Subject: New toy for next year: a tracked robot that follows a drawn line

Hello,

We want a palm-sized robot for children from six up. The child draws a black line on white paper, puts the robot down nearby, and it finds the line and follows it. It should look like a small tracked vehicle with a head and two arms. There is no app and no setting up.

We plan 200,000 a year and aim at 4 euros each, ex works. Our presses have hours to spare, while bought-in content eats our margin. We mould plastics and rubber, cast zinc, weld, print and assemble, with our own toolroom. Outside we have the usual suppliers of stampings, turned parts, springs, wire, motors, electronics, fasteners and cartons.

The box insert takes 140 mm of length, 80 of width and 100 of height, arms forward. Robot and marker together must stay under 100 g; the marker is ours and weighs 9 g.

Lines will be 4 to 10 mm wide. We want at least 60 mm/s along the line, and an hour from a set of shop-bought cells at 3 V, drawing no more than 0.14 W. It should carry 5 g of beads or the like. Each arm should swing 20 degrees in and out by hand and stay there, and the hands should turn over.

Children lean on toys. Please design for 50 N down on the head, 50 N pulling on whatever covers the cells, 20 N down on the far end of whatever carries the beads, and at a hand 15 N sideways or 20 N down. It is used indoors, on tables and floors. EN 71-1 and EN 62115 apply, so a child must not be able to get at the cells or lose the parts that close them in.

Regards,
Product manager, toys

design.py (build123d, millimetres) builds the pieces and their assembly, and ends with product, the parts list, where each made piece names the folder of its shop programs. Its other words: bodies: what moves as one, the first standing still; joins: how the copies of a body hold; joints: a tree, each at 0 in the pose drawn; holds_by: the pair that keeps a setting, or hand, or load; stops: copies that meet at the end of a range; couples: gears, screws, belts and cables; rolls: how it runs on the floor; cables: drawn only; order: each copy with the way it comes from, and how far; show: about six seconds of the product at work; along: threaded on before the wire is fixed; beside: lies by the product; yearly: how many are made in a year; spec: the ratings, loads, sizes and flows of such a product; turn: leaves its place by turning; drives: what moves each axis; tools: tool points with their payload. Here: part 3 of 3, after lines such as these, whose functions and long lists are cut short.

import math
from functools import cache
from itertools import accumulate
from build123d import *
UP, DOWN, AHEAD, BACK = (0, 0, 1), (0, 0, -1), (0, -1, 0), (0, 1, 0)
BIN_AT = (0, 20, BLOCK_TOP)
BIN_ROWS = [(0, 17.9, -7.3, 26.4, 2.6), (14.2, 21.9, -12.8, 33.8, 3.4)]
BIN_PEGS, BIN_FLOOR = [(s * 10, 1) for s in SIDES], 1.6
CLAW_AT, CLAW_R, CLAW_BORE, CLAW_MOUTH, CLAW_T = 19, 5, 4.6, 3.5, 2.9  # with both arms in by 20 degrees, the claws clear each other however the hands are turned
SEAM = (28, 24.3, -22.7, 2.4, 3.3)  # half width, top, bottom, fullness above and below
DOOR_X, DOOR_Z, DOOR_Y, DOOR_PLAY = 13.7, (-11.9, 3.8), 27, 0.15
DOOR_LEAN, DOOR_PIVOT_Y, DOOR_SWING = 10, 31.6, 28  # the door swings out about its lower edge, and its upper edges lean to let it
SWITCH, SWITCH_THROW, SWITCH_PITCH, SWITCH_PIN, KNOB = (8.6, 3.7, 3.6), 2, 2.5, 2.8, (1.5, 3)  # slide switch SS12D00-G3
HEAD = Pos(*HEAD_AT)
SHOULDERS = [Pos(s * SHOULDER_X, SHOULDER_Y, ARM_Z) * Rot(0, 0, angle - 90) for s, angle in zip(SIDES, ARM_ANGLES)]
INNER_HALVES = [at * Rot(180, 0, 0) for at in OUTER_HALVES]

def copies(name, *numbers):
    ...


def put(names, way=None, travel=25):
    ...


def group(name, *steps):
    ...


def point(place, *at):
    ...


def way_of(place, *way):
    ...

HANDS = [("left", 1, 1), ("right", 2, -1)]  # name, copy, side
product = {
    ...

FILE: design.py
    # The loom is soldered to motors, switch and sensor board before the torso goes on, and its plug is drawn up through the neck. It is plugged in from the front, before the face goes on.
    "order": [
        *[steps for hand, k, s in HANDS for steps in (
            group(f"{hand} axle", put([f"Half axle-{k}"]), put([f"Output gear-{k}"], (-s, 0, 0))),
            group(f"{hand} wheel", put([f"Wheel-{k}"]), put([f"Tyre-{k}"], (s, 0, 0))),
            group(f"{hand} motor", put([f"Motor-{k}", f"Motor shaft-{k}"]), put([f"Motor pinion-{k}"], (s, 0, 0))),
            group(f"{hand} gearbox", put([f"Gear case-{k}"]), put([f"@{hand} motor"], (-s, 0, 0)),
                  *[put(names, (s, 0, 0)) for names in (copies("Gear pin", k, k + 2), [f"Cluster gear-{k + 2}"], [f"Cluster gear-{k}"], [f"@{hand} axle"], [f"Gear lid-{k}"],
                                                        copies("Lid screw", k, k + 2), [f"@{hand} wheel"])]),
            group(f"{hand} arm", put([f"Forearm outer-{k}"]), *[put([f"{name}-{k}"], way_of(INNER_HALVES[k - 1], *UP)) for name in ("Shoulder ring", "Forearm inner", "Arm screw")]),
            group(f"{hand} pod", put([f"{hand.title()} pod-1"]), put([f"Pod panel-{k}"], (s, 0, 0))),
            group(f"roller {k}", put([f"Roller-{k}"]), put([f"Roller pin-{k}"], (1, 0, 0))))],
        group("sensors", put(["Sensor board-1"]), put(copies("Emitter", 1, 2) + copies("Phototransistor", 1, 2), DOWN)),
        group("control", put(["Control board-1"]), put(["Loom socket-1"], AHEAD)),
        group("face", put(["Head front-1"]), put(["Visor-1"], AHEAD), put(copies("Visor screw", 1, 2), BACK), put(["Crown-1", "Left ear-1", "Right ear-1"], BACK)),
        group("back of head", put(["Head rear-1"]), put(copies("Cell contact", 1, 2, 3, 4), BACK), put(["@control"], AHEAD), put(copies("Board screw", 3, 4), AHEAD)),
        group("torso", put(["Body-1"]), put(["Bib-1"], DOWN, 45), put(["Bin-1"], UP), put(["Bin screw-1"], DOWN)),
        put(["Tray-1"]),
        *[put(names, UP) for names in (["@roller 1"], ["@roller 2"], ["Switch-1", "Switch knob-1"], ["Switch cover-1"], copies("Cover screw", 1, 2), ["Sensor hood-1"], ["@sensors"], copies("Board screw", 1, 2),
                                       ["@left gearbox"], ["@right gearbox"], copies("Gearbox screw", 1, 2, 3, 4), ["@left arm"], ["@right arm"], ["@left pod"], ["@right pod"], ["@torso"])],
        put(copies("Base screw", 1, 2, 3, 4) + copies("Shoulder screw", 1, 2), DOWN),
        put(["@back of head"], BACK, 45),
        put(["Loom plug-1"], AHEAD),
        put(["@face"], AHEAD, 40),
        *[put(names, BACK) for names in (copies("Head screw", 1, 2, 3, 4), copies("Cell", 1, 2), copies("Cell", 3, 4))],
        {**put(["Cell door-1"], (0, 1, 0.3)), "turn": {"at": point(HEAD, 0, DOOR_PIVOT_Y, DOOR_Z[0] + DOOR_PLAY), "axis": [-1, 0, 0], "angle": DOOR_SWING}},
        put(["Door screw-1"], BACK),
        put(["Marker barrel-1", "Marker cap-1", "Marker plug-1"], AHEAD),
    ],
    "show": [
        {"move": {"switch": SWITCH_THROW, "left shoulder": -18, "right shoulder": 21}, "seconds": 1},
        {"move": {"left forearm": 90, "right forearm": -90, "left shoulder": 18, "right shoulder": -15}, "seconds": 1},
        {"move": {"roll": 200}, "seconds": 3, "steady": True},
        {"move": {"switch": 0, "left forearm": 0, "right forearm": 0, "left shoulder": 0, "right shoulder": 0}, "seconds": 1},
    ],
    "beside": ["Marker barrel-1", "Marker cap-1", "Marker plug-1"],
    "spec": {"grams": 99, "volts": 3, "watts": 0.14, "run_hours": 1,
             "loads": [{"on": "Head rear-1", "newtons": 50, "way": DOWN, "at": point(HEAD, 0, 5, SEAM[1] - 0.5)},
                       {"on": "Cell door-1", "newtons": 50, "way": BACK, "at": point(HEAD, 0, DOOR_PIVOT_Y, DOOR_Z[0] + 0.7)},
                       {"on": "Bin-1", "newtons": 20, "way": DOWN, "at": point(Pos(*BIN_AT), 0, BIN_ROWS[0][3] - 2, BIN_FLOOR)},
                       {"on": "Forearm outer-1", "newtons": 15, "way": (1, 0, 0), "at": point(SHOULDERS[0], CLAW_AT, 0, CLAW_R - 1)},
                       {"on": "Forearm outer-2", "newtons": 20, "way": DOWN, "at": point(SHOULDERS[1], CLAW_AT, -1, CLAW_R)}]},
}
